Hand-over note after the visit to the public company that runs the region's trade-fair and congress halls.

They are putting out a framework tender for 300 bartending robot arms a year. Each is a six-axis arm that stands in a bar counter, picks up a filled cocktail shaker, shuts it, shakes it, opens it and pours. Bar staff are short on fair days.

Fixed on site:
- The pedestal takes four M10 bolts on a 150 mm square. The counter top lies 214 mm above it and comes in two halves that close round the arm, leaving a 360 mm round opening. The finished opening may be 300 mm at most.
- The controller under the counter has its own stop circuit and feeds 200 V servo motors, 1,200 W in all. Air comes at 5 bar.
- The steel shaker weighs up to 2 kg full. It is 75 mm at its widest and 66 mm where it is held, with a 36 mm neck whose mouth is 45 mm above the shoulder.
- The tool face is ISO 9409-1-31.5-4-M5, so that other bidders' tools fit. It carries 4 kg, tool included.

What they ask:
- Reach a shaker standing upright on the counter 700 mm from the middle of the opening, over 290° of the circle.
- Shake at one full stroke a second.
- On a stop or power cut, hold the pose and the shaker.
- No cables outside, except air tubes to the tool.
- Stand splashes of syrup and daily wiping. Whatever touches the drink must be food-safe.
- Survive a 100 N knock on the tool.
- Weigh no more than 30 kg complete, so that two fitters can lift it.
- Let the halls' own fitters change motors, belts and cable sets with hand tools.

The halls screen guests off from the working circle. The tender's ceiling is US$15,000 per arm without controller.

## Design

**What a full shaker at arm's length asks**

1. **Lengths.** The arm has 260 mm from shoulder to elbow and 302 mm from elbow to wrist. Stretched level, the shaker's axis is 20 + 260 + 302 + 72 + 9 + 182 = 845 mm from the waist axis. At 700 mm that leaves length to bend down to the counter. A four-axis horizontal arm would be cheaper, but it cannot tip a shaker.

2. **Worst load.** At full stretch the shaker loads the shoulder with 2 × 9.81 × 0.83 = 16 N m. The 2 kg gripper, centred about 0.71 m out, adds 14 N m. With the links' own weight I estimate 63 N m at the shoulder and 30 N m at the elbow. Roll and bend each see about 8.5 N m.

**Forks, so that cables can pass the joints**

3. **Two-sided joints.** Links hung side by side would save bearings. But each reducer would then be its joint's only support, and the harness would need a hollow reducer there. I use forks at shoulder, elbow and wrist bend. The reducer sits on one side, and a bearing on a hollow steel stub on the other. The shoulder and elbow stubs are 45 and 40 mm inside, ample for a 12.4 mm bundle.

4. **Motors beside the axes.** A 400 W motor in line with the shoulder reducer would end about 185 mm from the middle plane (65 + 120). Put across the shoulder's rear box and belted, it stays inside covers that end at 88 mm. The first five axes use belts and catalogue servo motors, which also suits the price ceiling.

**Torque, axis by axis**

5. Each axis is rated at the lesser of what its motor gives and what its strain-wave unit bears.

| Axis | Needs, N m | Motor gives | Unit bears, rated / peak |
|---|---|---|---|
| Waist | acceleration only | 60 | 40 / 82 |
| Shoulder | 63 | 76 | 67 / 157 |
| Elbow | 30 | 35 | 31 / 70 |
| Roll | 8.5 | 11.5 | 16 / 34 |
| Bend | 8.5 | 15 | 10 / 30 |

   - For the shoulder motor: (1.27 × 0.95 − 0.2) × 101 × 0.75 = 76 N m. The 150 W motor would give 19 N m there, and the waist's unit bears only 40, so neither can be shared.
   - The shoulder hub's eight M5 screws stand at 28 mm radius. At peak each carries 157 / 0.028 / 8 = 0.70 kN, against about 1.4 kN of friction.
   - The flange axis is rated 5 N m. That holds the whole 4 kg at 127 mm off the axis, and the fingers grip the shaker on the axis.
   - Motor power is 400 + 400 + 150 + 100 + 100 + 50 = 1,200 W.

6. **A light last motor.** A 100 W servo at the flange weighs 605 g. A frameless 50 W motor with brake, encoder, housing and shaft weighs about 200 g. The difference would take 0.4 × 9.81 × 0.56 = 2.2 N m of the shoulder's 4 N m margin. So the last drive is a cartridge inside the wrist, held by six screws and tried on the bench.

**Holding a wet shaker, then letting it pour**

7. **Grip.** A bought parallel gripper carries V-shaped fingers that close on 63 mm and open to 90 mm, so a 75 mm shaker enters along its axis. At 250 N a finger and friction of 0.15 they hold 75 N, against 20 N of weight and the cap's 27 N. That leaves 28 N, or 14 m/s² on 2 kg, for the shake, whose peak acceleration has to be worked out. A hoop with a 72 mm bore stops the shaker's shoulder.

8. **Cap.** A separate screw cap would need a second hand. Instead a small cylinder swings a disc with a food-grade silicone pad on to the neck, with 157 × 15 / 88 = 27 N. Over the 36 mm neck that is 26 kPa; a 200 mm column of drink at rest gives 2 kPa.

9. **Knock.** 100 N on the disc bends the lever's 5 × 8 mm tip: 100 × 31 / 33.3 = 93 MPa, or 100 × 60 / 33.3 = 180 MPa from the disc's rim. On the hoop's rim it gives about 52 MPa in one leg. Both are 6061-T6, which yields above 240 MPa. The folded shelf sees about 100 × 106 / 93 = 114 MPa at its screws, and 5052-H32 yields near 190. But an upward knock at the rim of the opened cap disc gives it 100 × 212 / 93 = 228 MPa, and it bends. In 5 mm sheet, with the back kept 48 mm wide, that falls to 100 × 212 / 145 = 146 MPa, for about 35 g more. The joints fall short too: with the arm stretched and the opened cap disc's rim pointing outward, a knock there gives the elbow up to 30 + 100 × (0.302 + 0.33) = 93 N m.

**Cables, air and a power cut**

10. **Harness.** One power loom, one signal loom and four 3.2 mm air lines climb through the hollow waist unit, the shoulder and elbow stubs and the hollow roll unit. Acetal pipes keep them off the fast shafts. The harness parts at two latching connectors in the lower arm, so either half can be changed. Plugs pass the 18.5 mm and 16.5 mm pipes one by one.

11. **Stops.** Every motor has a power-off brake. Detented valves stay where they are, and a check valve keeps the jaws shut until a button is pressed. Valves and supply sockets sit under the counter. Steel blocks with rubber pads stop the waist just outside ±165°.

**Hollow links for 300 arms a year**

12. **Castings.** The lower arm milled from solid would start as a 21 kg billet (134 × 364 × 160 mm). At this price the large links are sand cast in A356, with walls mostly 5 to 6 mm and 2 mm of stock on machined faces. Faces inside the shoulder and elbow forks stand 2 mm back, except for machined pads beside the moving link.

13. **Covers.** Seven PC-ABS mouldings with 2.5 mm walls close the links on foam tape. Moulding gives crowned skin and fixing bosses in one piece; formed sheet would need the bosses bonded on.

14. **Counter.** A 10 mm acrylic ring, 410 mm outside and 256 mm inside, covers the opening. The turning shoulder passes it by about 18 mm.

**Making**
- Sand cast, milled, painted: base, shoulder, lower arm, elbow housing, forearm.
- Investment cast, for its thin closed tower: wrist body.
- Moulded: the covers.
- Laser cut: motor plates (one pattern serves three axes), panel, brackets, cap links, ring, pad.
- Turned: stubs, pipes, hollow-shaft pulleys, flange-drive parts, tool adapter, cap disc.
- Milled: waist plate, hub plate, stop blocks, fingers, hoop, pivot block, lever.
- Others: spun waist skirt, folded shelf, gripper bracket sawn from extruded angle.
- Bought: motors, reducers, bearings, belts, gripper, cylinder, valves, connectors.

**Assembly and service**
1. Bolt waist reducer, waist plate and motor under the shoulder, thread the lower harness, set this on the base and close it with the connector panel.
2. Lower in the lower arm. Fit reducer from the left, hub screws through the right bore, then the stub and the belted motor. Pin waist and shoulder at their zeroing holes, then close the shoulder and pass the ring over.
3. Fit the elbow the same way.
4. Build wrist and forearm on the bench, bolt them to the elbow, add the roll motor from behind, and thread the upper harness.
5. Pin elbow, roll and bend at their zeroing holes, close the remaining covers, then add the tool and pin the flange axis through its adapter.

Belts are tensioned by sliding motor plates in slots. Changing the waist or roll belt means unplugging the harness and drawing it back.

**Check against the brief**
- Reach 700 mm: met. With the shaker upright, the wrist is 700 − 263 − 20 = 417 mm out from the shoulder axis and under 121 mm below it, so at most 434 mm away; the links reach 562 mm. Circle 290°: met, 330°.
- Payload 2 kg, 4 kg with tool: not shown yet. Margins are thin: 63 of 67 N m at the shoulder, 30 of 31 at the elbow, on estimated loads and on catalogue ratings, which the orders must confirm. The links' weights have to be worked out from the model; a joint over its rating needs a larger unit.
- One shake a second: to be tested. I estimate 48 N m at the elbow, against a 70 N m peak; the grip and the pad's seal in a shake are also unproven.
- Mass 30 kg: met, 25.5 kg estimated.
- Opening 300 mm: met, 256 mm. Supply: 1,200 W met; 200 V missed at the flange, whose motor needs a 48 V amplifier in the controller. The controller is fixed, so I ask the halls whether it can take one; if not, a 50 W motor for 200 V must be found and the wrist reworked round it. More than 1 / (9.81 × 0.302) = 0.34 kg of added weight there would take the elbow past its 31 N m, and its unit up a size. Pedestal: met, four 11 mm holes on a 150 mm square. Tool face: met, four M5 on 31.5 mm.
- Knock of 100 N: missed. The tool's own pieces hold a knock at the shaker's axis, but an upward one at the rim of the opened cap disc bends the 4 mm shelf, which needs 5 mm sheet. Knocked at that rim, the elbow unit takes up to 93 N m against a 70 N m peak, and the bend unit 8.5 + 100 × 0.33 = 41.5 N m against 30. Knocks from the side can also pass the peaks of the waist (100 × (0.02 + 0.26 + 0.302 + 0.33) = 91 against 82), the roll (41.5 against 34, wrist bent square) and the flange (100 × 0.237 = 24 against 11, at the same rim). Makers list a separate, higher limit for rare shocks. The parts list asks for at least 95 N m at waist and elbow, 45 at roll and bend and 25 at the flange, each above its load, but by under a tenth, so they must be set again once the weights are known. The shoulder's 63 + 100 × 0.892 = 152 N m against 157 is as close, and the list must ask a shock limit there too. The makers have yet to confirm these limits, and a unit that falls short goes up a size, at a cost in weight and a new seat. At the wrist, that weight too comes out of the 0.34 kg.
- Holding on a power cut: provided for pose and shaker, to be tested. The cap's cylinder vents, so drink may leak; its valve needs a check spacer like the gripper's.
- Cables inside: met above the counter, where only the four air tubes show.
- Splashes: to be tested. Food-safe pad: open, as the parts list says only silicone; the order must ask for food grade and its declaration.
- Hand tools: provided for, to be tested. The flange motor is changed as a whole cartridge.
- Price: not costed; quotes have to be summed before release. Castings, catalogue motors with belts and the shared motor plate serve it.

Trade-offs I accept:
- The controller must keep the lower arm off the ring, which it meets 116° forward. It must also keep a rolled forearm off the lower arm beyond 62° down.
- Of the six axes only the waist has hard stops, and its pads need replacing after a full-speed crash. I ask the halls whether the controller's axis limits are safety-rated; if not, shoulder and elbow need stops too.
- The tool's tubes limit the flange to ±120°.
- Nothing senses contact, so the halls' screens are essential. They keep out guests, not bar staff: the staff's side needs a gate whose interlock switch works the controller's stop circuit, at a distance to be worked out from the arm's measured stopping time.

The model below has no 5 mm shelf, no check spacer for the cap, no larger unit, no 200 V flange motor, no shoulder or elbow stops and no gate. I hold back its release until shelf and spacer are drawn, the quotes are summed, the joint loads are worked out, the six units' shock limits are confirmed and the halls have answered on the 48 V and the axis limits, since the last three can alter castings. The gate doesn't delay the model, but no arm may run at the halls without it.

design.py (build123d, millimetres) builds the pieces and their assembly, and ends with product, the parts list, where each made piece names the folder of its shop programs. Its other words: bodies: what moves as one, the first standing still; joins: how the copies of a body hold; joints: a tree, each at 0 in the pose drawn; stops: copies that meet at the end of a range; loops: pins that close a linkage; couples: gears, screws, belts and cables; cables: drawn only; order: each copy with the way it comes from, and how far; show: about six seconds of the product at work; stands: false if it is held, hung or bolted down; mounted: what a wall, door or bench holds; yearly: how many are made in a year; spec: the ratings, loads, sizes and flows of such a product; drives: what moves each axis; tools: tool points with their payload. Part 1 of 5:

FILE: design.py
"""Six-axis bartending arm with its shaker gripper and counter ring."""

import functools
import math
from collections import defaultdict
from typing import NamedTuple

from build123d import *


# ---------------------------------------------------------------- axes and pose
SHOULDER_HEIGHT = 335  # foot to J2
SHOULDER_OFFSET = 20  # J1 to J2
ARM_LENGTH = 260  # J2 to J3
ELBOW_OFFSET = 30  # J3 to J4
FOREARM_LENGTH = 302  # J3 to the wrist centre
FLANGE_DROP = 72  # wrist centre to the tool flange
ARM_LEAN = 23  # lower arm, back from upright
FOREARM_RISE = 2  # forearm, above level

# ---------------------------------------------------------------- general
DRAFT = math.tan(math.radians(1.3))
STOCK = 2  # left on castings where they are machined
WALL = 6  # cast walls
COVER_WALL = 2.5
LEAD_IN = 0.5
FIT = 0.02  # interference of a press fit, and play of a slip fit
DOWEL_D, DOWEL_LENGTH = 3, 8  # clock each reducer's flange and hub
DOWEL_TRAVEL = 1  # a dowel's slot is so much longer than wide, toward the other close fit
ZERO_PIN, ZERO_DEPTH = 4, 6  # each axis is zeroed with a pin through a reamed hole in each of its links
PEG_D, PEG_LENGTH, PEG_INSET = 4, 8, 6  # the covers' pegs are steel ball studs; cone-point set screws in the rims wedge behind the balls
PEG_NECK, PEG_COLLAR, PEG_BOSS, INSERT_D, INSERT_LENGTH = 2.2, 2, 8, 4, 4  # the collar seats on the link
LOCK_LENGTH, LOCK_TIP, LOCK_REACH = 4, 0.75, 1.2  # ISO 4027 M3; its tip stands 0.8 inside the ball's rim
GASKET_T, GASKET_FREE = 1, 1.5  # foam tape under each cover's rim, squeezed by a third
PITCH = {2.5: 0.45, 3: 0.5, 4: 0.7, 5: 0.8, 6: 1.0, 8: 1.25}
CLEARANCE = {2.5: 2.9, 3: 3.4, 4: 4.5, 5: 5.5, 6: 6.6, 8: 8.4}
X, Y, Z = Vector(1, 0, 0), Vector(0, 1, 0), Vector(0, 0, 1)


# ---------------------------------------------------------------- drives
class Unit(NamedTuple):
    """A strain-wave unit with its crossed-roller bearing. The flange stands on z = 0, the hub hangs below."""

    flange_d: float
    flange_t: float
    flange_pcd: float
    boss_d: float
    boss_t: float
    hub_d: float
    hub_t: float
    hub_pcd: float
    screw: float
    count: int
    shaft_d: float
    shaft_end: float
    bore: float = 0
    gear_r: float = 0  # only where the hub's screws stand in its end wall, and not round the gear
    end_t: float = 3


J1_UNIT = Unit(90, 8, 82, 60, 6, 72, 20, 60, 4, 8, 30, -45.5, bore=21)
J2_UNIT = Unit(107, 8, 96, 67, 6, 84, 24, 56, 5, 8, 14, 31.5, gear_r=31, end_t=13)
J3_UNIT = Unit(80, 8, 72, 50, 5, 64, 21, 52, 3, 8, 8, 23)
J4_UNIT = Unit(80, 7, 72, 40, 5, 60, 18, 52, 3, 6, 25, -39, bore=19)
J5_UNIT = Unit(70, 6, 62, 34, 5, 54, 13, 44, 3, 8, 8, -26)
J5_SPIGOT_D, J5_SPIGOT_T = 30, 2


class Motor(NamedTuple):
    """An AC servo motor. Its flange face is z = 0 and its shaft points up."""

    frame: float
    stator: float
    brake: float
    encoder: float
    pilot_d: float
    pcd: float
    screw: float
    shaft_d: float
    shaft: float


MOTOR_400 = Motor(60, 70, 28, 22, 50, 70, 4, 14, 22)
MOTOR_150 = Motor(40, 66, 26, 20, 30, 46, 3, 8, 16)
MOTOR_100 = MOTOR_150._replace(stator=46)
PILOT_T, PLUG_T = 2.5, 8


class Stage(NamedTuple):
    """A toothed belt of 3 mm pitch, measured from the motor's face. Only the motor's pulley has flanges, so the belt slides on to the other."""

    size: str
    teeth: int
    driven_size: str
    driven_teeth: int
    width: float
    plate_t: float
    pulley_at: float
    bore: float

    @property
    def driven(self):
        """The same stage, with the sizes of the reducer's pulley."""
        return self._replace(size=self.driven_size, teeth=self.driven_teeth)


BIG_STAGE, SMALL_STAGE = Stage("large", 40, "large", 40, 9, 5, 15.5, 14), Stage("small", 32, "small", 32, 6, 4, 10.5, 8)
J3_STAGE, J4_STAGE = SMALL_STAGE._replace(driven_size="medium", driven_teeth=40), SMALL_STAGE._replace(size="mini", teeth=22, driven_teeth=44)
KEYS = {14: (5, 10, 3), 8: (3, 8, 1.8)}  # parallel keys as 60 and 40 frame servo motors take them, by shaft: width, length, depth in the shaft
BELT_PITCH, BELT_T, PITCH_LINE = 3, 1.2, 0.38
GROOVE_D, GROOVE_DEPTH = 2, 1.2
PULLEY_HUB, PULLEY_WALL, PULLEY_SCREWS = 8, 3, 3  # a hollow shaft is too thin for a key: countersunk screws go through the hub into it
J1_SPAN, J2_SPAN, J4_SPAN, LONG_SPAN = 75, 117, 48, 138  # belt centres; J3 and J5 have the long one
SLOT_TRAVEL = 3
# Motor plates: x points to the reducer (J2: backward), the motor is at the origin.
J1_PLATE_SCREWS = [(17.5, 38), (-39, 0), (17.5, -38)]  # their heads lie outside the base: one behind the skirt, two under its driver holes
J2_PLATE_SCREWS = [(-45, -20), (-6, 41), (-42, 12)]
SMALL_PLATE_SCREWS = [(27, 23.5), (-26, 0), (27, -23.5)]
J1_PLATE = [(17.5, 38, 8), (-24, 24, 8), (-39, 0, 8), (-24, -24, 8), (17.5, -38, 8), (24, -25, 8), (24, 25, 8)]
J2_PLATE = [(-45, -20, 8), (-24, -24, 8), (23, -23, 8), (23, 23, 8), (-6, 41, 8), (-42, 12, 8)]
SMALL_PLATE = [(28.5, 23.5, 4.5), (-17, 17, 5), (-27.5, 0, 4.5), (-17, -17, 5), (28.5, -23.5, 4.5)]
J2_BEARING, J3_BEARING, J5_BEARING = (55, 72, 9), (50, 65, 7), (17, 26, 5)
STUB_FLANGE_T, STUB_WALL, STUB_SCREWS = 4, 5, 4
J2_STUB_FLANGE, J3_STUB_FLANGE = (90, 82, 4), (80, 72, 3)  # diameter, screw circle, screw
FORK_RELIEF = 2  # a fork's cast faces stand back so far behind the machined pads that its link runs between
STUB_FLOAT = 0.5  # play of a stub's pilot: its bearing centres it on the link before it is screwed tight
PIPE_GAP, PIPE_WALL, PIPE_FIT, PIPE_END_PLAY = 0.5, 0.75, 0.08, 0.2


# ---------------------------------------------------------------- harness
class Clip(NamedTuple):
    """A cushioned P-clip. Its bore is a little smaller than the lines that it holds."""

    piece: str
    bore: float
    wide: float
    screw: float

    @property
    def height(self):
        return self.bore / 2 + CLIP_WALL

    @property
    def reach(self):
        return self.height + self.screw


class Connector(NamedTuple):
    """A slim latching wire-to-wire connector, whose socket snaps into a bracket."""

    x: float
    wide: float
    high: float


class Junction(NamedTuple):
    """A bracket for connectors: its foot lies toward +y, and they stand in its upright leg."""

    links: tuple
    half: float
    high: float
    foot_end: float
    screws: list
    tongue: float = 0  # how far out a cable tie goes round it


CLIP_WALL, CLIP_TAB = 2, 1.6
CLAMP, SMALL_CLAMP, PIGTAIL_CLAMP = Clip("Cable clamp", 12, 9, 4), Clip("Small cable clamp", 7, 7, 3), Clip("Pigtail clamp", 5.5, 7, 3)
POWER_LINK, SIGNAL_LINK = Connector(9, 14, 9), Connector(-9, 14, 9)  # 16.7 across the corners, so they pass the J1 pipe
J6_POWER_LINK, J6_SIGNAL_LINK = Connector(-5.5, 7, 6), Connector(5.5, 7, 6)  # 9.3 across the corners, so they pass the J4 pipe and the J5 stub
LINK_AXIS, LINK_SOCKET, LINK_PLUG, LINK_PLAY = 11, 12, 14, 0.4  # height over the cheek, how far socket and plug stand out, and play in the window
JUNCTION = Junction((POWER_LINK, SIGNAL_LINK), 19, 18.5, -19, [(-13, 8.5), (13, 8.5)], tongue=37)
J6_JUNCTION = Junction((J6_POWER_LINK, J6_SIGNAL_LINK), 12, 17, -36, [(-32, 8.5), (-24, 8.5)])
JUNCTION_T, JUNCTION_FOOT = 1.5, 14
TONGUE, TONGUE_NECK, TIE_NOTCH, TONGUE_TIP = 10, 7, 4, 5  # a cable tie lies in a pair of notches, so it cannot slide
HARNESS_FOOT, HARNESS_SCREWS, HARNESS_TIES = (17, 20), [(-12, -5), (-12, 5)], (13, 35, 63)  # the harness bracket, about its tongue's outer face
TIE_WIDTH, TIE_T = 2.5, 1
TIES = {"Short cable tie": (7.6, 3.8), "Cable tie": (12, 6), "Long cable tie": (12, 11)}  # as drawn tight: the bundle's diameter, and its height over the tongue

# ---------------------------------------------------------------- base
FOOT, FOOT_T, FOOT_BOLTS, FOOT_HOLE = 180, 12, 150, 11  # four M10 bolts on a 150 square
BASE_HEIGHT, BASE_FLOOR, BASE_REAR, BASE_REAR_WALL = 157, 5, 161, 10
BASE_PLAN = [(0, 0, 76), (88, -82, -30), (158, -46, 5), (158, 46, 5), (88, 82, -30)]
BASE_HOLLOW = [(0, 0, 76), (88, -82, -30), (153, -42, 9), (153, 42, 9), (88, 82, -30)]
BASE_SCREWS = [(0, 69), (-60, 35), (-60, -35), (0, -69), (146, -45), (146, 45)]
BASE_DOWELS = [(-35, 60), (-35, -60)]
BASE_WINDOW = (78, 116, 84)  # wide, high, height of its middle
DRAIN_D = 6
WAIST_PLATE_T, WAIST_SEAT = 12, 4
STOP_RADIUS, STOP_BASE, STOP_HEIGHT, STOP_ANGLE, STOP_SCREW_Y = 60, (24, 52, 5), 16, 4, 17  # two steel blocks with radial flanks
BUFFER_T = 5  # the fixed block's pads are met at 166 degrees, and give 2.5 degrees more
J1_ZERO = 87  # radius of the zeroing holes
SPACER_LENGTH, WASHER_T = 22, 0.8
BASE_TONGUE = -27  # the harness bracket hangs on spacers, clear of the J1 belt
PANEL, PANEL_WING = (98, 136, 2), 66  # the wing stands out beside the base, and carries the valves
PANEL_SCREWS = [(y, z) for y in (-44, 44) for z in (-60, 0, 60)]


class Socket(NamedTuple):
    """A MIL-DTL-26482 box receptacle. It goes into the panel from behind, with its harness on it."""

    spot: tuple
    flange: float
    screws: float
    barrel_d: float
    rear_d: float


POWER_SOCKET, SIGNAL_SOCKET = Socket((-16, -34), 43, 34.9, 38.1, 36.5), Socket((-16, 13), 40, 31.75, 34.9, 33.3)  # shells 24 and 22
SOCKET_FLANGE_T, SOCKET_NUT_T, SOCKET_FRONT, SOCKET_REAR, BAYONET_NOTCH, CLINCH_HOLE = 2.4, 2.5, 17, 12, 4, 4.2
PANEL_BULKHEADS, GROMMET_SPOT, GROMMET_HOLE = [(y, 46) for y in (-30, -10, 10, 30)], (21, 30), 8
BOARD, BOARD_SPOT, BOARD_SCREWS, BOARD_LIFT = (52, 32, 1.6), (21, -4), [(-22, -12), (22, 12), (-22, 12), (22, -12)], 12
BATTERY_PLUG, HARNESS_PLUG, PLUG_PITCH = (-20, 0), (-3, -11), 2.5
EARTH_SPOT, LUG_REACH, LUG_HEIGHT = (128, -32), 8, 12
BATTERY_SPOT, BATTERY_SCREWS, BATTERY_LEADS, CELL = (21, -26), [(0, -22), (0, 22)], (0, -14), (14.5, 50.5)  # outside the panel, under a snap lid
VALVE_SPOT, VALVE_SCREWS, MANIFOLD = (84, 0), [(x, y) for x in (-20.5, 20.5) for y in (-19, 19)], (49, 48, 20)
VALVE, VALVE_PITCH, DUMP_LENGTH, CHECK_SPACER = (10, 107, 22), 10.5, 70, (66, 16)  # 10 mm valves: wide, long with both coils, high
VALVE_PORT_REACH, VALVE_PLUG = 7, (8, 8, 10)  # the plug: long, and its place on the manifold's end
SKIRT_D, SKIRT_T, SKIRT_DEPTH, SKIRT_BEND, SKIRT_SCREWS = 156, 1.5, 22, 2, [(0, 54), (0, -54), (50, 28), (50, -28)]

# ---------------------------------------------------------------- counter ring
RING_D, RING_HOLE, RING_T, RING_TOP = 410, 256, 10, 224

# ---------------------------------------------------------------- shoulder, about J2
# An outline runs anticlockwise round circles (x, z, radius); a negative radius is a hollow.
SHOULDER_HALF, SHOULDER_GAP, SHOULDER_BOTTOM = 61, 42, -142
SHOULDER_SIDE = [(0, 0, 58), (-98, -92, -72), (-21, -138, 4), (94, -136, 6), (84, -78, 16), (98, -22, -40)]
SHOULDER_COVER_FLAT = [(2, 1, 39), (-150, -150, -171), (30, -126, 5), (80, -126, 7), (77, -81, 10), (92, -24, -42)]
SHOULDER_COVER_HEIGHT = 27
SHOULDER_FORK = [(-38, -160, 10), (11, -120, -39), (58, -110, -57), (125, -80, 10), (125, 80, 10), (-80, 80, 10), (-80, -160, 10)]  # its floor stands clear of the lower arm at both ends of J2
SHOULDER_ROOM = [(-11, -125, 8), (86, -125, 8), (84, -78, 10), (58, -110, 51), (11, -120, 30)]  # motor room
SHOULDER_PEGS = [(60, -32), (-30, -58), (100, -135.5)]
SHOULDER_PAD_D = 112
J2_SEAT = 51  # floor of the counterbores in the cheeks
J2_BELT_ANGLE = -59
SIDE_WALL = 9
J2_ZERO = (0, 49)  # in the right cheek and the barrel, in line when the lower arm is upright

# ---------------------------------------------------------------- lower arm, about J2, with J3 straight above
ARM_HALF, ARM_GAP, BARREL_D, BARREL_HALF = 67, 50, 108, 40.5
ARM_SIDE = [(0, ARM_LENGTH, 50), (-106, 135, -110), (34, 114, 26), (66, 101, 19), (-5, 166, 111)]
ARM_MIDDLE = [(0, ARM_LENGTH, 50), (-237, 134, -213), (-19, 16, 28), (16, 6, 30), (-5, 166, 111)]
ARM_FLARE = [(0, 0), (10, 0.01), (19, 0.05), (25, 0.14), (29, 0.27), (32, 0.42), (36, 0.57), (41, 0.72), (48, 0.85), (57, 0.94), (69, 1.01)]  # y, and how far middle has become side
ARM_COVER_FLAT = [(2, 259, 37), (-107, 135, -123), (34, 117, 14), (66, 102, 7), (-5, 166, 100)]
ARM_COVER_HEIGHT = 23
ARM_FORK = [(-62, 120, 12), (22, 106, -50), (84, 148, -35), (146, 176, 12), (59, 373, 12), (-134, 291, 12)]
ARM_POCKET = [(12, 183, 10), (80, 199, 10), (52, 236, 10), (21, 206, 8)]  # lightens the left cheek under its cover
ARM_WINDOW = [(38, 118, 17), (64, 109, 12), (83, 146, 12), (32, 131, 12)]  # harness opening
ARM_PEGS = [(-48, 247), (36, 295), (80, 88), (106, 165)]
LUG_SPOT, LUG_D = (-38, -39), 15  # J3's zeroing holes, about J3: in line when the forearm is square to the lower arm
ARM_LUG, ARM_LUG_D, ARM_LUG_END = (LUG_SPOT[0], ARM_LENGTH + LUG_SPOT[1]), 10, 63
J3_SEAT, J3_BELT_ANGLE = 59, -65
ARM_PAD_D = 96
J2_WEB, J3_WEB = 8, 7  # webs on the reducers' hubs

# ---------------------------------------------------------------- elbow housing, about J3
ELBOW_HALF, ELBOW_DISC_D, COLLAR_D = 48.5, 90, 88
ELBOW_MIDDLE = [(-55, 57, 13), (-30, -24, 38), (-5, -8, 60), (38, -28, 32), (38, 32, 32)]
ELBOW_SIDE = [(-58, 42, 10), (-46, -8, 22), (-8, 0, 42), (23, -14, 22), (23, 26, 22)]
ELBOW_ROUND = [(0, 0), (10, 0.03), (20, 0.12), (29, 0.28), (36, 0.48), (41, 0.7), (44, 0.88), (45.5, 1)]
ELBOW_FRONT, ELBOW_SPLIT, ELBOW_WALL = -72, 47, 5
J4_HUB_FACE, J4_WEB, J4_MOTOR_FACE = -56, 6, -29
ELBOW_PEGS, ELBOW_PEG_INSETS = [(-23, 48), (23, 48), (-27, -38), (27, -38)], (13, -15)  # y, z, and from there to the skin
ELBOW_PAD, ELBOW_PAD_TOP = (-25, 26, 18), 72  # x, long, wide
J4_ZERO, J4_LUG = 50, 12  # radius and width of the zeroing lugs under the collars

# ---------------------------------------------------------------- forearm, about the wrist centre
FOREARM_HALF, FOREARM_GAP, FOREARM_CROTCH, FOREARM_END = 40, 22.5, 62, 229
FOREARM_MIDDLE = [(0, 0, 42), (72, -237, -200), (197, -22, 24), (197, 22, 24)]
FOREARM_SIDE = [(0, 0, 42), (72, -237, -202), (185, -9, 31), (185, 10, 31)]
FOREARM_ROUND = [(0, 0), (12, 0.04), (23, 0.2), (32, 0.5), (42, 1.04)]
FOREARM_COVER_FLAT = [(1, 0, 30), (72, -237, -213), (178, -4, 19), (178, 7, 19)]
FOREARM_COVER_LOW, FOREARM_COVER_HEIGHT = 18, 22
BULGE_CENTRE, BULGE_FOOT, BULGE_TOP = (175, -150), 208, 198  # the crease that runs across the cover
FOREARM_ROOM_HALF, J4_FLANGE_FACE, J4_FLANGE_WALL, J5_SEAT = 29, 221, 10, 38
FOREARM_FACED_D = 112  # the fork is machined inside as far as the wrist sweeps
COLLAR_START = 217  # the side faces end here, and leave the collar round
FOREARM_KEEL, FOREARM_KEEL_HALF = [(166, -41, 2), (182, -48, 2), (186, -41, 2)], 6
FOREARM_WINDOW = [(92, -17, 10), (188, -17, 14), (188, 18, 14), (92, 22, 10)]  # harness opening
FOREARM_RECESS = [(108, -23, 7), (170, -24, 7), (170, 24, 7), (108, 23, 7)]  # for the J5 motor plate
FOREARM_COVER_SCREWS, FOREARM_PEGS = [(54, 2), (-29.5, -25)], [(185, -40)]
COVER_POCKET, COVER_POCKET_R, COVER_NOTCH_D, COVER_FOOT_D = 17, 5.5, 6.5, 6
HUB_PLATE_D, HUB_PLATE_PLAY, HUB_PLATE_RIM, HUB_PLATE_T, HUB_PLATE_PILOT, HUB_PLATE_EAR = 71, 0.12, 77, 4, 8, 5.5
HUB_PLATE_SCREWS, HUB_PLATE_DOWEL = [(31, -26), (48, -22), (48, 22), (31, 26)], [(39.5, 24)]
J5_ZERO = (22, -24)  # in the left cheek and the wrist, in line when the wrist is bent square
J5_STUB_FLANGE, J5_STUB_PCD, J5_STUB_PILOT = 42, 35, 27
SCOOP_D, SCOOP_START, SCOOP_ANGLE = 73, 43, 121  # lets the wrist's foot swing past the cheeks
SCOOP_ROUND = 34  # leads the scoop's floor into the cheek's nose
AIR_PAD, AIR_PAD_TOP, AIR_SPOTS = (177, 42, 30), 47, [(x, y) for y in (7, -7) for x in (164, 178)]
TOOL_SOCKET_SPOT, FOREARM_CLAMP, PIGTAIL_SPOT, J6_JUNCTION_X = (191, 0), (91, -2), (72, -24), 101.5

# ---------------------------------------------------------------- wrist, about its centre, tool downward
WRIST_HALF, WRIST_D, WRIST_TOP, WRIST_FOOT = 21, 70, -14, -45
WRIST_DISC_D, WRIST_DISC_T, WRIST_EAR_D, WRIST_EAR_T = 78, 10, 36, 9
TOWER, TOWER_TOP, TOWER_WALL = [(0, 0, 16), (8, 0, 16)], 11, 2.5  # shuts in brake and encoder, whose pigtails leave through the J5 stub
# J6 is a cartridge that is built, wired and tried on the bench. It comes out of the wrist with six screws, once its two pigtails are unplugged under the left forearm cover.
J6_FACE, J6_BARREL_D, J6_BARREL_PLAY, J6_TOP, J6_ROOM_TOP = -50, 38, 0.05, -21, -27
J6_STATOR, J6_MAGNET, J6_BRAKE, J6_ENCODER = (35, 16, -44.5), (20.2, 11.5, -41.5), (24, 12, J6_TOP), (24, 8, -9)  # diameter, length, lower face
J6_STATOR_BORE, J6_SHIELD, J6_SHIELD_BOSS = 21, (36, 2.5, -48), (19, 6)
J6_FRONT_BEARING, J6_REAR_BEARING, J6_REAR_SEAT, J6_PRELOAD_GAP = (6, 15, 5), (5, 11, 5), -22, 0.5  # the front one is held both ways, the rear one is sprung
J6_STACK_SCREWS, J6_WIRE_WAY, J6_WIRE_WAY_D = [(-9.5, 0), (9.5, 0)], (14, 5), 3
J6_HEADER, J6_PLUG_X = (13, 6, 10.5), 3  # wide, near and far face
PIGTAIL, LEAD_BAR, LEAD_HOLE, LEAD_GAP = 3, (6, 1.5), 2.8, 2.5  # two bars under the encoder's screws squeeze the pigtails
J6_RING_T, J6_CASE_D, J6_PCD, J6_HOLES = 9, 60, 62, 12
J6_ZERO = (-26.5, -5)  # in front of the bracket and the gripper, so the pin goes in with the tool fitted
J6_HUB_PLAY = 0.02  # for the epoxy that holds the encoder's hub, as it does the magnet ring
J6_SHAFT = [(3 - J6_HUB_PLAY, -2), (4 - FIT, -9), (5 + FIT / 4, -22), (6.5, -27.5), (11, -29), (8 - 2 * FIT, -30), (6 - FIT / 2, -43)]  # diameter and where it begins
J6_SHAFT_END, J6_FLAT, SHAFT_FLAT = -57.5, 6, 0.4  # flats drive the wave generator and the brake's disc
J6_WAVE, J6_SEAL, J6_PLUG_D = (28, 6.5, -59.5), (8, 12, 3), 7
FLANGE_D, FLANGE_RECESS, FLANGE_PCD, FLANGE_T = 40, 20, 31.5, 4  # ISO 9409-1-31.5-4-M5
ADAPTER_D, ADAPTER_T, ADAPTER_SKIRT, ADAPTER_SPIGOT = 60, 9, 3, 2

# ---------------------------------------------------------------- gripper, about the adapter's face
BRACKET_T, BRACKET_HALF, BRACKET_FRONT, BRACKET_DROP = 6, 33, -24, 78
BRACKET_SCREWS = [(-20, -68), (20, -68)]  # y, z
TOOL_DOWEL, BRACKET_DOWELS, SHELF_DOWELS = (4, 10), [(-20, -30), (20, -30)], [(-19.5, -87), (19.5, -87)]  # in the gripper's own pin holes
GRIPPER, GRIPPER_TOP, RAIL = (48, 68, 85), -12, (30, 124, 16)
JAW, JAW_FACE, JAW_STROKE = (18, 14, 36), 32, (-4, 11)  # the fingers close on 63 and open to 90
# The shaker is 75 at its widest and 66 where it is held. Its strainer top bears on the hoop with its shoulder, and its 36 neck is shut by the disc's pad.
SHAKER_AXIS = -182
FINGER_WIDTH, FINGER_T, FINGER_SCREWS, FINGER_TOP = 22, 7, [-125, -143], -116
FINGER_APEX, FINGER_FLANK, FINGER_REACH = 38, math.tan(math.radians(23)), (22, 28)  # both flanks of the V lean alike, so it centres on the shaker's axis
SHELF_T, SHELF_Z, SHELF_FRONT, SHELF_HALF, SHELF_BACK, SHELF_GUSSET = 4, -103, -121, 35, 37, (36, 14)  # the gussets end high enough to be folded
SHELF_SCREWS = [(-15, -76), (15, -76)]  # y, z
HOOP_X, HOOP_D, HOOP_BORE, HOOP_T, HOOP_FOOT, HOOP_LEG, HOOP_SPAN = -84, 84, 72, 9, 18, 8, 23
HOOP_FIXINGS = (11.5, 4.5)  # screw and dowel in each leg, from the flat side
CYLINDER_X, CYLINDER, ROD_Z, ROD_D = -98, (54, 36, 36), -79, 8
ROD_STROKE = (-3, 22)  # the pad meets the neck with 3 of the stroke left, which is 17 at the disc
CYLINDER_SCREWS = [(-90, 0), (-54, 0)]
PIVOT, PIN_D, CRANK = (-131, -94), 4, (-21, 15)  # the piston pushes 157 N at 5 bar, and the pad 157 x 15 / 88 = 27 N
LINK, EYE_D, PIN_PLAY, SIDE_PLAY = (20, 2), 9, 0.1, 0.2  # the links lie in line with the rod when the cap is held
CLIP_GROOVE, CLIP_D, CLIP_T = 3.2, 7, 0.6  # DIN 6799
PIVOT_BLOCK, PIVOT_SCREWS = (28, 22, 10), [(-115, -6), (-115, 6)]
LEVER_T, LEVER_HUB, LEVER_TIP, LEVER_HEEL = 8, 12, 5, (11, 3)
DISC_D, DISC_T, DISC_X, DISC_CUP, DISC_SCREW = 58, 14, -133, (46, 4), 20
PAD_D, PAD_T = 48, 3  # food-grade silicone, buttoned into an undercut; it covers the screw hole

# Covers rise through these levels: share of the height, how far seam has become flat, tilt of the wall.
CROWN = [(0, 0, 3), (0.18, 0.03, 10), (0.36, 0.12, 22), (0.53, 0.27, 32), (0.69, 0.47, 40), (0.83, 0.68, 46), (0.94, 0.88, 56), (1, 1.05, 72)]


# ================================================================ helpers
def polar(radius, degrees):
    return radius * math.cos(math.radians(degrees)), radius * math.sin(math.radians(degrees))


def bolt_circle(pcd, count, start=None):
    start = 180 / count if start is None else start
    return [polar(pcd / 2, start + 360 * k / count) for k in range(count)]


def rod(d, start, way, length):
    return Solid.make_cylinder(d / 2, length, Plane(start, z_dir=way))


def cone(d0, d1, start, way, length):
    return Solid.make_cone(d0 / 2, d1 / 2, length, Plane(start, z_dir=way))


def across(d, y0, y1, x=0, z=0):
    return rod(d, (x, min(y0, y1), z), Y, abs(y1 - y0))


def along(d, x0, x1, y=0, z=0):
    return rod(d, (min(x0, x1), y, z), X, abs(x1 - x0))


def upright(d, z0, z1, x=0, y=0):
    return rod(d, (x, y, min(z0, z1)), Z, abs(z1 - z0))


def block(x0, x1, y0, y1, z0, z1):
    return Solid.make_box(abs(x1 - x0), abs(y1 - y0), abs(z1 - z0), Plane((min(x0, x1), min(y0, y1), min(z0, z1))))


def boss(d, y0, y1, x=0, z=0):
    """A drafted boss or core print that is d across at its end, y1."""
    return cone(d + 2 * DRAFT * abs(y1 - y0), d, (x, y0, z), Y * math.copysign(1, y1 - y0), abs(y1 - y0))


def turned(profile):
    """The solid of a half section (radius, z) about Z."""
    return Solid.revolve(Face(Wire.make_polygon([(r, 0, z) for r, z in profile])), 360, Axis.Z)


def outline(circles, y=0, inset=0):
    """Arcs and their tangents round the circles (x, z, radius), at y."""
    rounds = [(x, z, r - inset) for x, z, r in circles]
    pairs = list(zip(rounds, rounds[1:] + rounds[:1]))
    normals = [math.atan2(z1 - z0, x1 - x0) - math.acos((r0 - r1) / math.hypot(x1 - x0, z1 - z0)) for (x0, z0, r0), (x1, z1, r1) in pairs]
    edges = []
    for ((x, z, r), (x1, z1, r1)), a, b in zip(pairs, normals[-1:] + normals, normals):
        sweep = (b - a) % math.tau if r > 0 else -((a - b) % math.tau)
        arc = [Vector(x + r * math.cos(t), y, z + r * math.sin(t)) for t in (a, a + sweep / 2, b)]
        edges += [Edge.make_three_point_arc(*arc), Edge.make_line(arc[2], (x1 + r1 * math.cos(b), y, z1 + r1 * math.sin(b)))]
    return Wire(edges)


def plan(circles, z=0, inset=0):
    """The same outline lying flat: circles are (x, y, radius)."""
    return outline(circles, -z, inset).rotate(Axis.X, -90)


def square(x, z, wide, high, r):
    return [(x + u * (wide / 2 - r), z + v * (high / 2 - r), r) for u, v in ((-1, -1), (1, -1), (1, 1), (-1, 1))]


def blend(a, b, share):
    return [tuple(u + (v - u) * share for u, v in zip(p, q)) for p, q in zip(a, b)]


def prism(circles, y0, y1, inset=0):
    return Solid.extrude(Face(outline(circles, y0, inset)), (0, y1 - y0, 0))


def drafted(circles, y0, y1, inset=0):
    """The outline at y1, growing by the draft toward y0."""
    return Solid.make_loft([outline(circles, y0, inset - DRAFT * abs(y1 - y0)), outline(circles, y1, inset)], ruled=True)


def both_sides(half):
    return half.fuse(half.mirror(Plane.XZ))


def flowing(middle, side, levels, seam, wall=0):
    """A link's skin, which changes from its middle outline to its side outline. With a wall: the room inside it."""
    top = levels[-1][0]
    return both_sides(Solid.make_loft([outline(blend(middle, side, share), y - wall * min(2 * y / top, 1), wall - (seam - y) * DRAFT) for y, share in levels]))


def crown(seam, flat, y, height, wall=0):
    """A side cover's skin. With a wall: the room inside it, which runs 1 past the seam."""
    wires = []
    for rise, share, tilt in CROWN:
        inset, sink = polar(wall, tilt)
        level = y + height * rise - (wall if rise == 1 else sink if rise else bool(wall))
        wires.append(outline(blend(seam, flat, share), level, inset + height * rise * DRAFT))
    return Solid.make_loft(wires)


def fork(circles, half, radius):
    gap = prism(circles, -half, half)
    return gap.fillet(radius, [edge for edge in gap.edges() if abs(edge.center().Y) > half - 0.01])


def fork_core(circles, gap, radius, pad_d, z=0):
    """It leaves a pad with machining stock round the axis, on the inside of each cheek."""
    face, high = gap + FORK_RELIEF, FORK_RELIEF + STOCK
    return fork(circles, face, radius).cut(*(cone(pad_d, pad_d - high, (0, side * face, z), Y * -side, high) for side in (-1, 1)))


def on_rim(circles, spot):
    """The point of an outline that is nearest to a spot, and the way inward from there."""
    wire = outline(circles)
    point = min((wire.position_at(k / 600) for k in range(600)), key=lambda p: (p - Vector(spot[0], 0, spot[1])).length)
    return point, wire.tangent_at(point).cross(Y)


class Holes(NamedTuple):
    """Holes of one size: their mouths, the way into the metal, and how they are made (drill, tap, ream, sink, spot, slot, mill, bore, or seat: too large to bore, so finish-milled)."""

    name: str
    mouths: list
    way: Vector
    how: str
    d: float
    depth: float
    run: Vector | None = None  # the way in which a slot is long


def slot_outline(holes, mouth):
    return plan([(end * DOWEL_TRAVEL / 2, 0, holes.d / 2) for end in (-1, 1)]).moved(Plane(mouth, holes.run, holes.way).location)


def hole_shape(holes, mouth):
    mouth, way, d, depth = Vector(mouth), holes.way, holes.d, holes.depth
    if holes.how == "sink":
        return [cone(d + 2, 0, mouth - way, way, d / 2 + 1)]
    if holes.how == "slot":
        return [Solid.extrude(Face(slot_outline(holes, mouth - way)), way * (depth + 1))]
    shape = [rod(d, mouth - way, way, depth + 1)]
    if holes.how in ("bore", "seat"):
        shape.append(cone(d + 2 * LEAD_IN, d, mouth, way, LEAD_IN))
    if holes.how in ("drill", "tap", "ream"):
        core, deep = pilot(holes)
        shape += [rod(core, mouth, way, deep)] * (core < d) + [cone(core, 0, mouth + way * deep, way, 0.3 * core)]
    return shape


def pilot(holes):
    """Diameter and depth of the drill that comes first."""
    if holes.how == "tap":
        return holes.d - PITCH[holes.d], holes.depth + 2 * PITCH[holes.d]
    return (round(holes.d - 0.2, 1), holes.depth + 1) if holes.how == "ream" else (holes.d, holes.depth)


def cut(*shapes):
    add(list(shapes), mode=Mode.SUBTRACT)


def drill(table):
    cut(*(shape for holes in table for mouth in holes.mouths for shape in hole_shape(holes, mouth)))


def at_x(x, spots, y=0, z=0):
    return [Vector(x, y + u, z + v) for u, v in spots]


def at_y(y, spots, x=0, z=0):
    return [Vector(x + u, y, z + v) for u, v in spots]


def at_z(z, spots, x=0, y=0):
    return [Vector(x + u, y + v, z) for u, v in spots]


def turn(spots, degrees):
    c, s = polar(1, degrees)
    return [(u * c - v * s, u * s + v * c) for u, v in spots]


def peg_holes(circles, spots, seam, proud=0):
    """Sockets for the pegs of both side covers, and the set screws' holes across them; the skin stands proud of the seam there."""
    rims, table = [on_rim(circles, spot) for spot in spots], []
    for side in (-1, 1):
        table.append(Holes("Peg sockets", [p + way * PEG_INSET + Y * side * seam for p, way in rims], Y * -side, "drill", PEG_D + 0.2, PEG_LENGTH + 1))
        table += [Holes("Peg set screw", [p - way * proud + Y * side * (seam - PEG_LENGTH / 2)], way, "tap", 3, proud + PEG_INSET - 1) for p, way in rims]
    return table


def dowel_holes(name, mouths, way, depth=DOWEL_LENGTH / 2 + 1, tight=False):
    return Holes(name, mouths, way, "ream", DOWEL_D - FIT if tight else DOWEL_D + FIT, depth)


def slotted(holes, run):
    return holes._replace(how="slot", run=run)


def hole_and_slot(pair):
    """For two dowels: the first one's hole locates, and the second one's slot only clocks."""
    first, second = pair.mouths
    return [pair._replace(mouths=[first]), slotted(pair._replace(mouths=[second]), (second - first).normalized())]


def zero_holes(name, mouths, way, depth=ZERO_DEPTH):
    return Holes(name, mouths, way, "ream", ZERO_PIN + FIT, depth)


def named(table, name):
    return [holes for holes in table if holes.name == name]


def flange_spots(unit):
    return bolt_circle(unit.flange_pcd, unit.count)


def hub_spots(unit):
    return bolt_circle(unit.hub_pcd, unit.count)


def flange_dowel(unit):
    return [(unit.flange_pcd / 2, 0)]


def hub_dowel(unit):
    return [(unit.hub_pcd / 2, 0)]


def cheek_holes(unit, bearing, stub, z, half, seat, gap):
    """A fork's two cheeks: the reducer goes in from the left, the support stub from the right. Beside a milled seat, the dowel stands in a radial slot."""
    web, centre, (stub_d, stub_pcd, stub_screw) = seat - gap + STOCK, [(0, z)], stub
    bored, clock = unit.flange_d < 100, dowel_holes("Reducer dowel", at_y(-seat, flange_dowel(unit), z=z), Y)
    return [
        Holes("Reducer seat", at_y(-half, centre), Y, "bore" if bored else "seat", unit.flange_d + FIT, half - seat),
        Holes("Hub clearance", at_y(-seat, centre), Y, "bore", unit.hub_d + 2, web + 1),
        Holes("Reducer screws", at_y(-seat, flange_spots(unit), z=z), Y, "tap", unit.screw, web),
        clock if bored else slotted(clock, X),
        Holes("Stub recess", at_y(half, centre), -Y, "mill", stub_d + 1, half - seat),
        Holes("Stub seat", at_y(seat, centre), -Y, "bore", bearing[1] + 1, web + 1),
        Holes("Stub screws", at_y(seat, bolt_circle(stub_pcd, STUB_SCREWS), z=z), -Y, "tap", stub_screw, web),
    ]


def hub_holes(unit, bearing, half, seat, web):
    """The link inside a fork: its web is bolted to the reducer's hub through the support bearing's bore."""
    face = unit.hub_t - seat
    return [
        Holes("Hub seat", at_y(-half, [(0, 0)]), Y, "bore", unit.hub_d + FIT, half + face),
        Holes("Web opening", at_y(face, [(0, 0)]), Y, "mill", unit.hub_pcd - 20, web + STOCK + 1),
        Holes("Hub screws", at_y(face, hub_spots(unit)), Y, "drill", CLEARANCE[unit.screw], web + STOCK + 1),
        dowel_holes("Hub dowel", at_y(face, hub_dowel(unit)), Y, web + STOCK + 1, tight=True),
        Holes("Screw face", at_y(half, [(0, 0)]), -Y, "mill", bearing[1] - 4, half - face - web),
        Holes("Bearing seat", at_y(half, [(0, 0)]), -Y, "bore", bearing[1] + FIT, bearing[2] + 1),  # H7: the outer ring floats along the axis
    ]


# ================================================================ base
J1_HUB_FACE = BASE_HEIGHT + WAIST_PLATE_T - WAIST_SEAT
PANEL_Z = BASE_WINDOW[2]
BASE_HOLES = [
    Holes("Foot bolts", at_z(0, bolt_circle(FOOT_BOLTS * math.sqrt(2), 4)), Z, "drill", FOOT_HOLE, FOOT_T + 1),
    Holes("Foot dowels", at_z(0, [(-FOOT_BOLTS / 2, -55), (-FOOT_BOLTS / 2, 55)]), Z, "ream", 6, FOOT_T + 1),
    Holes("Waist plate screws", at_z(BASE_HEIGHT, BASE_SCREWS), -Z, "tap", 5, 11),
    Holes("Waist plate dowels", at_z(BASE_HEIGHT, BASE_DOWELS), -Z, "ream", 5 - FIT, 8),
    Holes("Panel screws", at_x(BASE_REAR, PANEL_SCREWS, z=PANEL_Z), -X, "tap", 3, 7.5),
    Holes("Drain", at_x(BASE_REAR, [(0, BASE_FLOOR + DRAIN_D / 2 + 0.5)]), -X, "drill", DRAIN_D, BASE_REAR_WALL + 1),
]


def column(z0, z1, inset):
    return Solid.make_loft([plan(BASE_PLAN, z, inset - (BASE_HEIGHT - z) * DRAFT) for z in (z0, z1)], ruled=True)


@functools.cache
def base_outside():
    foot = square(0, 0, FOOT, FOOT, 12)
    return column(-STOCK, BASE_HEIGHT + STOCK, 0).fuse(Solid.make_loft([plan(foot, -STOCK, -DRAFT * (FOOT_T + STOCK)), plan(foot, FOOT_T)], ruled=True))


@functools.cache
def base_core():
    top = BASE_HEIGHT + 25
    hollow = Solid.make_loft([plan(BASE_HOLLOW, z, WALL - (BASE_HEIGHT - z) * DRAFT) for z in (BASE_FLOOR, top)], ruled=True)
    ribs = [cone(19, 13, (x * 1.02, y * 1.03, 0), Z, top + 1) for x, y in BASE_SCREWS + BASE_DOWELS]
    return hollow.cut(block(BASE_REAR - BASE_REAR_WALL, 200, -70, 70, 0, top + 1), *ribs)


def base_window():
    return prism(square(0, PANEL_Z, *BASE_WINDOW[:2], 8), BASE_REAR - BASE_REAR_WALL - 1, BASE_REAR + 1).rotate(Axis.Z, -90)


def make_base():
    with BuildPart() as base:
        add(base_outside())
        cut(base_core())
        add(block(-100, BASE_REAR, -100, 100, 0, BASE_HEIGHT), mode=Mode.INTERSECT)
        cut(base_window())
        drill(BASE_HOLES)
    return base.part


STOP_SCREWS = [(STOP_RADIUS, side * STOP_SCREW_Y) for side in (-1, 1)]
WAIST_PLATE_HOLES = [
    Holes("Hub seat", at_z(WAIST_PLATE_T, [(0, 0)]), -Z, "bore", J1_UNIT.hub_d + FIT, WAIST_SEAT),
    Holes("Pulley clearance", at_z(WAIST_PLATE_T - WAIST_SEAT, [(0, 0)]), -Z, "mill", 46, WAIST_PLATE_T - WAIST_SEAT + 0.5),
    Holes("Hub screws", at_z(WAIST_PLATE_T - WAIST_SEAT, hub_spots(J1_UNIT)), -Z, "drill", CLEARANCE[4], WAIST_PLATE_T - WAIST_SEAT + 0.5),
    Holes("Base screws", at_z(WAIST_PLATE_T, BASE_SCREWS), -Z, "drill", CLEARANCE[5], WAIST_PLATE_T + 0.5),
    Holes("Dowels", at_z(WAIST_PLATE_T, BASE_DOWELS), -Z, "ream", 5 + FIT, WAIST_PLATE_T + 0.5),
    Holes("Earth screw", at_z(WAIST_PLATE_T, [EARTH_SPOT]), -Z, "tap", 4, WAIST_PLATE_T + 1.5),
    Holes("Harness bracket screws", at_z(0, HARNESS_SCREWS, x=BASE_TONGUE), Z, "tap", 4, 8),
    Holes("Stop screws", at_z(WAIST_PLATE_T, turn(STOP_SCREWS, 180)), -Z, "tap", 6, WAIST_PLATE_T + 2),
    dowel_holes("Hub dowel", at_z(WAIST_PLATE_T - WAIST_SEAT, hub_dowel(J1_UNIT)), -Z, WAIST_PLATE_T - WAIST_SEAT + 0.5, tight=True),
    zero_holes("J1 zeroing hole", at_z(WAIST_PLATE_T, [(J1_ZERO, 0)]), -Z),
]


J1_SLOT_SPOTS = [(J1_SPAN - x, y) for x, y in J1_PLATE_SCREWS]


def waist_slots():
    return [plan([(x + side * SLOT_TRAVEL / 2, y, CLEARANCE[4] / 2) for side in (-1, 1)]) for x, y in J1_SLOT_SPOTS]


def make_waist_plate():
    with BuildPart() as plate:
        extrude(Face(plan(BASE_PLAN), waist_slots()), WAIST_PLATE_T, dir=Z)
        drill(WAIST_PLATE_HOLES)
    return plate.part


SKIRT_CENTRE = J1_UNIT.flange_d + 1
SKIRT_HOLES = [
    Holes("Shoulder screws", at_z(0, SKIRT_SCREWS), -Z, "drill", CLEARANCE[3], SKIRT_T + 0.5),
    Holes("Stop screws", at_z(0, STOP_SCREWS), -Z, "drill", CLEARANCE[6], SKIRT_T + 0.5),
    Holes("Driver access", at_z(0, BASE_SCREWS[:4]), -Z, "drill", 9.5, SKIRT_T + 0.5),
]


def make_waist_skirt():
    outer, inner = SKIRT_D / 2, SKIRT_D / 2 - SKIRT_T
    with BuildPart() as skirt:
        with BuildSketch(Plane.XZ) as section:
            Polygon((SKIRT_CENTRE / 2, 0), (SKIRT_CENTRE / 2, -SKIRT_T), (inner, -SKIRT_T), (inner, -SKIRT_DEPTH), (outer, -SKIRT_DEPTH), (outer, 0), align=None)
            for corner, radius in (((outer, 0), SKIRT_BEND + SKIRT_T), ((inner, -SKIRT_T), SKIRT_BEND)):
                fillet(section.vertices().sort_by_distance(corner)[0], radius)
        revolve(axis=Axis.Z)
        drill(SKIRT_HOLES)
    return skirt.part


STOP_HOLES = [
    Holes("Screws", at_z(STOP_BASE[2], STOP_SCREWS), -Z, "drill", CLEARANCE[6], STOP_BASE[2] + 0.5),
    Holes("Countersinks", at_z(STOP_BASE[2], STOP_SCREWS), -Z, "sink", 13.44, 0),
]
STOP_FOOT = square(STOP_RADIUS, 0, *STOP_BASE[:2], 8)
STOP_ENDS = STOP_RADIUS - STOP_BASE[0] / 2, STOP_RADIUS + STOP_BASE[0] / 2

def stop_post():
    (near, far), slope = STOP_ENDS, math.tan(math.radians(STOP_ANGLE))
    return Wire.make_polygon([(x, side * x * slope, STOP_BASE[2]) for x, side in ((near, -1), (far, -1), (far, 1), (near, 1))])


def make_stop_block():
    with BuildPart() as stop:
        extrude(Face(plan(STOP_FOOT)), STOP_BASE[2], dir=Z)
        extrude(Face(stop_post()), STOP_HEIGHT - STOP_BASE[2], dir=Z)
        drill(STOP_HOLES)
    return stop.part


def about(spot, spots):
    return [(spot[0] + u, spot[1] + v) for u, v in spots]


def socket_screws(socket):
    return bolt_circle(socket.screws * math.sqrt(2), 4)


def bayonet_pins(socket):
    return bolt_circle(socket.barrel_d, 3, 90)


SOCKET_SCREWS = [spot for socket in (POWER_SOCKET, SIGNAL_SOCKET) for spot in about(socket.spot, socket_screws(socket))]
STANDOFF_SPOTS = about(BOARD_SPOT, turn(BOARD_SCREWS, 90))
PANEL_HOLES = [
    (PANEL_SCREWS + STANDOFF_SPOTS + about(BATTERY_SPOT, BATTERY_SCREWS) + SOCKET_SCREWS, CLEARANCE[3]),
    *[([socket.spot], socket.barrel_d + 0.5) for socket in (POWER_SOCKET, SIGNAL_SOCKET)],
    *[(about(socket.spot, bayonet_pins(socket)), BAYONET_NOTCH) for socket in (POWER_SOCKET, SIGNAL_SOCKET)],
    (about(VALVE_SPOT, VALVE_SCREWS), CLINCH_HOLE),
    (PANEL_BULKHEADS, CLEARANCE[8]),
    ([GROMMET_SPOT], GROMMET_HOLE),
    (about(BATTERY_SPOT, [BATTERY_LEADS]), 7),
]


def make_connector_panel():
    with BuildPart() as panel:
        with BuildSketch():
            with Locations((PANEL_WING / 2, 0)):
                RectangleRounded(PANEL[0] + PANEL_WING, PANEL[1], 4)
            for spots, d in PANEL_HOLES:
                with Locations(*spots):
                    Circle(d / 2, mode=Mode.SUBTRACT)
        extrude(amount=PANEL[2])
    return panel.part


def make_backup_board():
    with BuildPart() as board:
        with BuildSketch():
            Rectangle(*BOARD[:2])
            with Locations(*BOARD_SCREWS):
                Circle(1.6, mode=Mode.SUBTRACT)
        extrude(amount=BOARD[2])
    return board.part


def make_counter_ring():
    with BuildPart() as ring:
        with BuildSketch():
            Circle(RING_D / 2)
            Circle(RING_HOLE / 2, mode=Mode.SUBTRACT)
        extrude(amount=RING_T)
    return ring.part


# ================================================================ harness brackets
def clip_screw(clip, spot, lean):
    """The screw of a clip whose loop lies at a spot (x, z), with its tab at an angle."""
    return about(spot, [polar(clip.reach, lean)])


def tongue_outline(start, ties):
    """It runs along y, and has a pair of notches for each cable tie."""
    steps = ((TONGUE, -1), (TONGUE_NECK, -1), (TONGUE_NECK, 1), (TONGUE, 1))
    edge = [(TONGUE / 2, start), *((wide / 2, tie + end * TIE_NOTCH / 2) for tie in ties for wide, end in steps), (TONGUE / 2, ties[-1] + TONGUE_TIP)]
    return edge + [(-x, y) for x, y in edge[::-1]]


def junction_foot(junction):
    """The foot's outline from where the bend ends."""
    tongue = tongue_outline(JUNCTION_FOOT, [junction.tongue]) if junction.tongue else []
    return [(junction.half, JUNCTION_T), (junction.half, JUNCTION_FOOT), *tongue, (junction.foot_end, JUNCTION_FOOT), (junction.foot_end, JUNCTION_T)]


def bent_corner(wide):
    """The bend between a foot on z = 0 and a leg behind y = 0."""
    t = JUNCTION_T
    return along(4 * t, -wide / 2, wide / 2, t, 2 * t).cut(along(2 * t, -wide, wide, t, 2 * t)) & block(-wide, wide, -t, t, 0, 2 * t)


def junction_plate(junction):
    t, half = JUNCTION_T, junction.half
    with BuildPart() as bracket:
        with BuildSketch():
            Polygon(*junction_foot(junction), align=None)
            with Locations(*junction.screws):
                Circle(CLEARANCE[3] / 2, mode=Mode.SUBTRACT)
        extrude(amount=t)
        add([bent_corner(2 * half), block(-half, half, -t, 0, 2 * t, junction.high)])
        with BuildSketch(Plane.XZ):
            for link in junction.links:
                with Locations((link.x, LINK_AXIS)):
                    Rectangle(link.wide + LINK_PLAY, link.high + LINK_PLAY)
        extrude(amount=t, mode=Mode.SUBTRACT)
    return bracket.part


def make_junction_bracket():
    return junction_plate(JUNCTION)


def make_j6_link_bracket():
    return junction_plate(J6_JUNCTION)


def make_harness_bracket():
    """The tongue stands along z, and the lines lie on its face x = 0."""
    (long, wide), t = HARNESS_FOOT, JUNCTION_T
    with BuildPart() as bracket:
        with BuildSketch():
            with Locations((-long / 2 - t, 0)):
                Rectangle(long - 2 * t, wide)
            with Locations(*HARNESS_SCREWS):
                Circle(CLEARANCE[4] / 2, mode=Mode.SUBTRACT)
        extrude(amount=t)
        add(Pos(-t, 0, 0) * Rot(0, 0, 90) * bent_corner(TONGUE))
        with BuildSketch(Plane.YZ):
            Polygon(*tongue_outline(2 * t, HARNESS_TIES), align=None)
        extrude(amount=-t)
    return bracket.part


# ================================================================ shoulder
J2_MOTOR = polar(J2_SPAN, J2_BELT_ANGLE)
J2_WINDOW = square(*J2_MOTOR, MOTOR_400.frame + 4, MOTOR_400.frame + 4, 8)
SHOULDER_FLOOR = 9
TRUNK_X, TRUNK_TURN = 2.7, -102  # the trunk's place in the J1 pipe, and the height at which it leaves the motor room
TRUNK_LEAN = math.degrees(math.atan2(TRUNK_TURN, SHOULDER_OFFSET + TRUNK_X))
SHOULDER_CLAMP = polar(60, TRUNK_LEAN), TRUNK_LEAN - 90
SHOULDER_TONGUE, SHOULDER_TONGUE_LEAN = (1, -95), -52  # under the motor room's roof, for J2's leads
SHOULDER_HOLES = [
    *cheek_holes(J2_UNIT, J2_BEARING, J2_STUB_FLANGE, 0, SHOULDER_HALF, J2_SEAT, SHOULDER_GAP),
    Holes("Motor plate screws", at_y(-SHOULDER_HALF, J2_PLATE_SCREWS, *J2_MOTOR), Y, "tap", 4, SIDE_WALL + 2),
    Holes("Harness screws", at_y(SHOULDER_HALF, clip_screw(CLAMP, *SHOULDER_CLAMP) + about(SHOULDER_TONGUE, turn(HARNESS_SCREWS, SHOULDER_TONGUE_LEAN))), -Y, "tap", 4, 9.5),
    Holes("J1 pilot", at_z(SHOULDER_BOTTOM, [(SHOULDER_OFFSET, 0)]), Z, "bore", J1_UNIT.boss_d + FIT, J1_UNIT.boss_t + PIPE_END_PLAY),
    Holes("Cable way", at_z(SHOULDER_BOTTOM + J1_UNIT.boss_t + PIPE_END_PLAY, [(SHOULDER_OFFSET, 0)]), Z, "mill", J1_UNIT.shaft_d - 2, SHOULDER_FLOOR - J1_UNIT.boss_t + 1),
    Holes("J1 screws", at_z(SHOULDER_BOTTOM, flange_spots(J1_UNIT), x=SHOULDER_OFFSET), Z, "tap", 4, SHOULDER_FLOOR + 2),
    Holes("Skirt screws", at_z(SHOULDER_BOTTOM, SKIRT_SCREWS, x=SHOULDER_OFFSET), Z, "tap", 3, 7.5),
    Holes("Stop screws", at_z(SHOULDER_BOTTOM, STOP_SCREWS, x=SHOULDER_OFFSET), Z, "tap", 6, SHOULDER_FLOOR + 2),
    dowel_holes("J1 dowel", at_z(SHOULDER_BOTTOM, flange_dowel(J1_UNIT), x=SHOULDER_OFFSET), Z),
    zero_holes("J1 zeroing hole", at_z(SHOULDER_BOTTOM, [(SHOULDER_OFFSET + J1_ZERO, 0)]), Z, SHOULDER_FLOOR + 1),
    zero_holes("J2 zeroing hole", at_y(SHOULDER_HALF, [J2_ZERO]), -Y, SHOULDER_HALF - SHOULDER_GAP + 0.5),
    *peg_holes(SHOULDER_SIDE, SHOULDER_PEGS, SHOULDER_HALF),
]


@functools.cache
def shoulder_outside():
    side = [(x, z - STOCK * (z - r <= SHOULDER_BOTTOM and r > 0), r) for x, z, r in SHOULDER_SIDE]
    lug = square(SHOULDER_OFFSET + J1_ZERO - 6, SHOULDER_BOTTOM + (SHOULDER_FLOOR - STOCK) / 2, 26, SHOULDER_FLOOR + STOCK, 2)
    return both_sides(drafted(side, 0, SHOULDER_HALF + STOCK).fuse(drafted(lug, 0, 7)))


@functools.cache
def shoulder_cores():
    """The motor room with its two prints, and the fork."""
    out = SHOULDER_HALF + 18
    room = prism(SHOULDER_ROOM, SIDE_WALL - SHOULDER_HALF, out).fuse(prism(J2_WINDOW, -out, 0))
    return room, fork_core(SHOULDER_FORK, SHOULDER_GAP, 5, SHOULDER_PAD_D)


def make_shoulder():
    with BuildPart() as shoulder:
        add(shoulder_outside())
        cut(*shoulder_cores())
        cut(across(SHOULDER_PAD_D, -SHOULDER_GAP, SHOULDER_GAP))
        add(block(-100, 120, -SHOULDER_HALF, SHOULDER_HALF, SHOULDER_BOTTOM, 100), mode=Mode.INTERSECT)
        drill(SHOULDER_HOLES)
    return shoulder.part


# ================================================================ lower arm
J3_MOTOR = (polar(LONG_SPAN, J3_BELT_ANGLE)[0], ARM_LENGTH + polar(LONG_SPAN, J3_BELT_ANGLE)[1])
J3_WINDOW = [(J3_MOTOR[0] + x, J3_MOTOR[1] + z, 5) for x, z in turn([(-17, -17), (17, -17), (17, 17), (-17, 17)], J3_BELT_ANGLE)]
ARM_POCKET_DEPTH = 7
ARM_JUNCTION, ARM_CLAMP, ARM_J4_CLAMP = (41, 174), ((26, 217), 32), ((55, 223), 42)
ARM_HOLES = [
    *hub_holes(J2_UNIT, J2_BEARING, BARREL_HALF, J2_SEAT, J2_WEB),
    *cheek_holes(J3_UNIT, J3_BEARING, J3_STUB_FLANGE, ARM_LENGTH, ARM_HALF, J3_SEAT, ARM_GAP),
    Holes("Motor plate screws", at_y(-ARM_HALF, turn(SMALL_PLATE_SCREWS, J3_BELT_ANGLE + 180), *J3_MOTOR), Y, "tap", 3, SIDE_WALL + 1.5),
    Holes("Junction and small clamp screws", at_y(ARM_HALF, clip_screw(SMALL_CLAMP, *ARM_J4_CLAMP) + about(ARM_JUNCTION, turn(JUNCTION.screws, 180))), -Y, "tap", 3, 8),
    Holes("Cable clamp screw", at_y(ARM_HALF, clip_screw(CLAMP, *ARM_CLAMP)), -Y, "tap", 4, 9.5),
    zero_holes("J2 zeroing hole", at_y(BARREL_HALF, [J2_ZERO]), -Y),
    zero_holes("J3 zeroing hole", at_y(-ARM_LUG_END, [ARM_LUG]), Y, ARM_LUG_END - ARM_GAP + 0.5),
    *peg_holes(ARM_SIDE, ARM_PEGS, ARM_HALF, proud=2),
]


@functools.cache
def arm_outside():
    barrel = both_sides(boss(BARREL_D - 2, 0, BARREL_HALF + STOCK))
    lug = [(*ARM_LUG, ARM_LUG_D / 2), (ARM_LUG[0] + 10, ARM_LUG[1] + 10, ARM_LUG_D)]
    return flowing(ARM_MIDDLE, ARM_SIDE, ARM_FLARE, ARM_HALF).fuse(barrel, drafted(lug, 0, -ARM_LUG_END))


@functools.cache
def arm_cores():
    """The hollow from barrel to knee with its three prints, and the fork."""
    out, face = ARM_HALF + 18, J2_UNIT.hub_t - J2_SEAT
    hollow = flowing(ARM_MIDDLE, ARM_SIDE, ARM_FLARE, ARM_HALF, WALL).cut(prism(ARM_FORK, -out, out, -WALL))
    hollow &= block(-100, 150, SIDE_WALL - ARM_HALF, ARM_HALF - SIDE_WALL, -100, 300)
    barrel = across(BARREL_D - 2 * WALL - 2, face + J2_WEB + STOCK, BARREL_HALF - J2_BEARING[2] - 3)
    prints = [across(J2_BEARING[1] - 4 - 2 * STOCK, 0, BARREL_HALF + 18), prism(J3_WINDOW, -out, -40), prism(ARM_WINDOW, 45, out)]
    hollow = hollow.cut(across(BARREL_D - 2 * WALL, -60, face + J2_WEB + STOCK)).fuse(barrel, *prints)
    return hollow, fork_core(ARM_FORK, ARM_GAP, 8, ARM_PAD_D, ARM_LENGTH)


def arm_pockets():
    pocket = drafted(ARM_POCKET, -ARM_HALF - STOCK - 1, ARM_POCKET_DEPTH - ARM_HALF)
    return [pocket, boss(J2_UNIT.hub_d - 2 * STOCK, -BARREL_HALF - STOCK - 1, J2_UNIT.hub_t - J2_SEAT - STOCK)]


def make_lower_arm():
    with BuildPart() as arm:
        add(arm_outside())
        cut(*arm_cores())
        cut(*arm_pockets(), across(ARM_PAD_D, -ARM_GAP, ARM_GAP, z=ARM_LENGTH))
        for side in (-1, 1):
            cut(across(BARREL_D + 4, side * BARREL_HALF, side * 60), block(-100, 150, side * ARM_HALF, side * 90, 0, 350))
        drill(ARM_HOLES)
    return arm.part
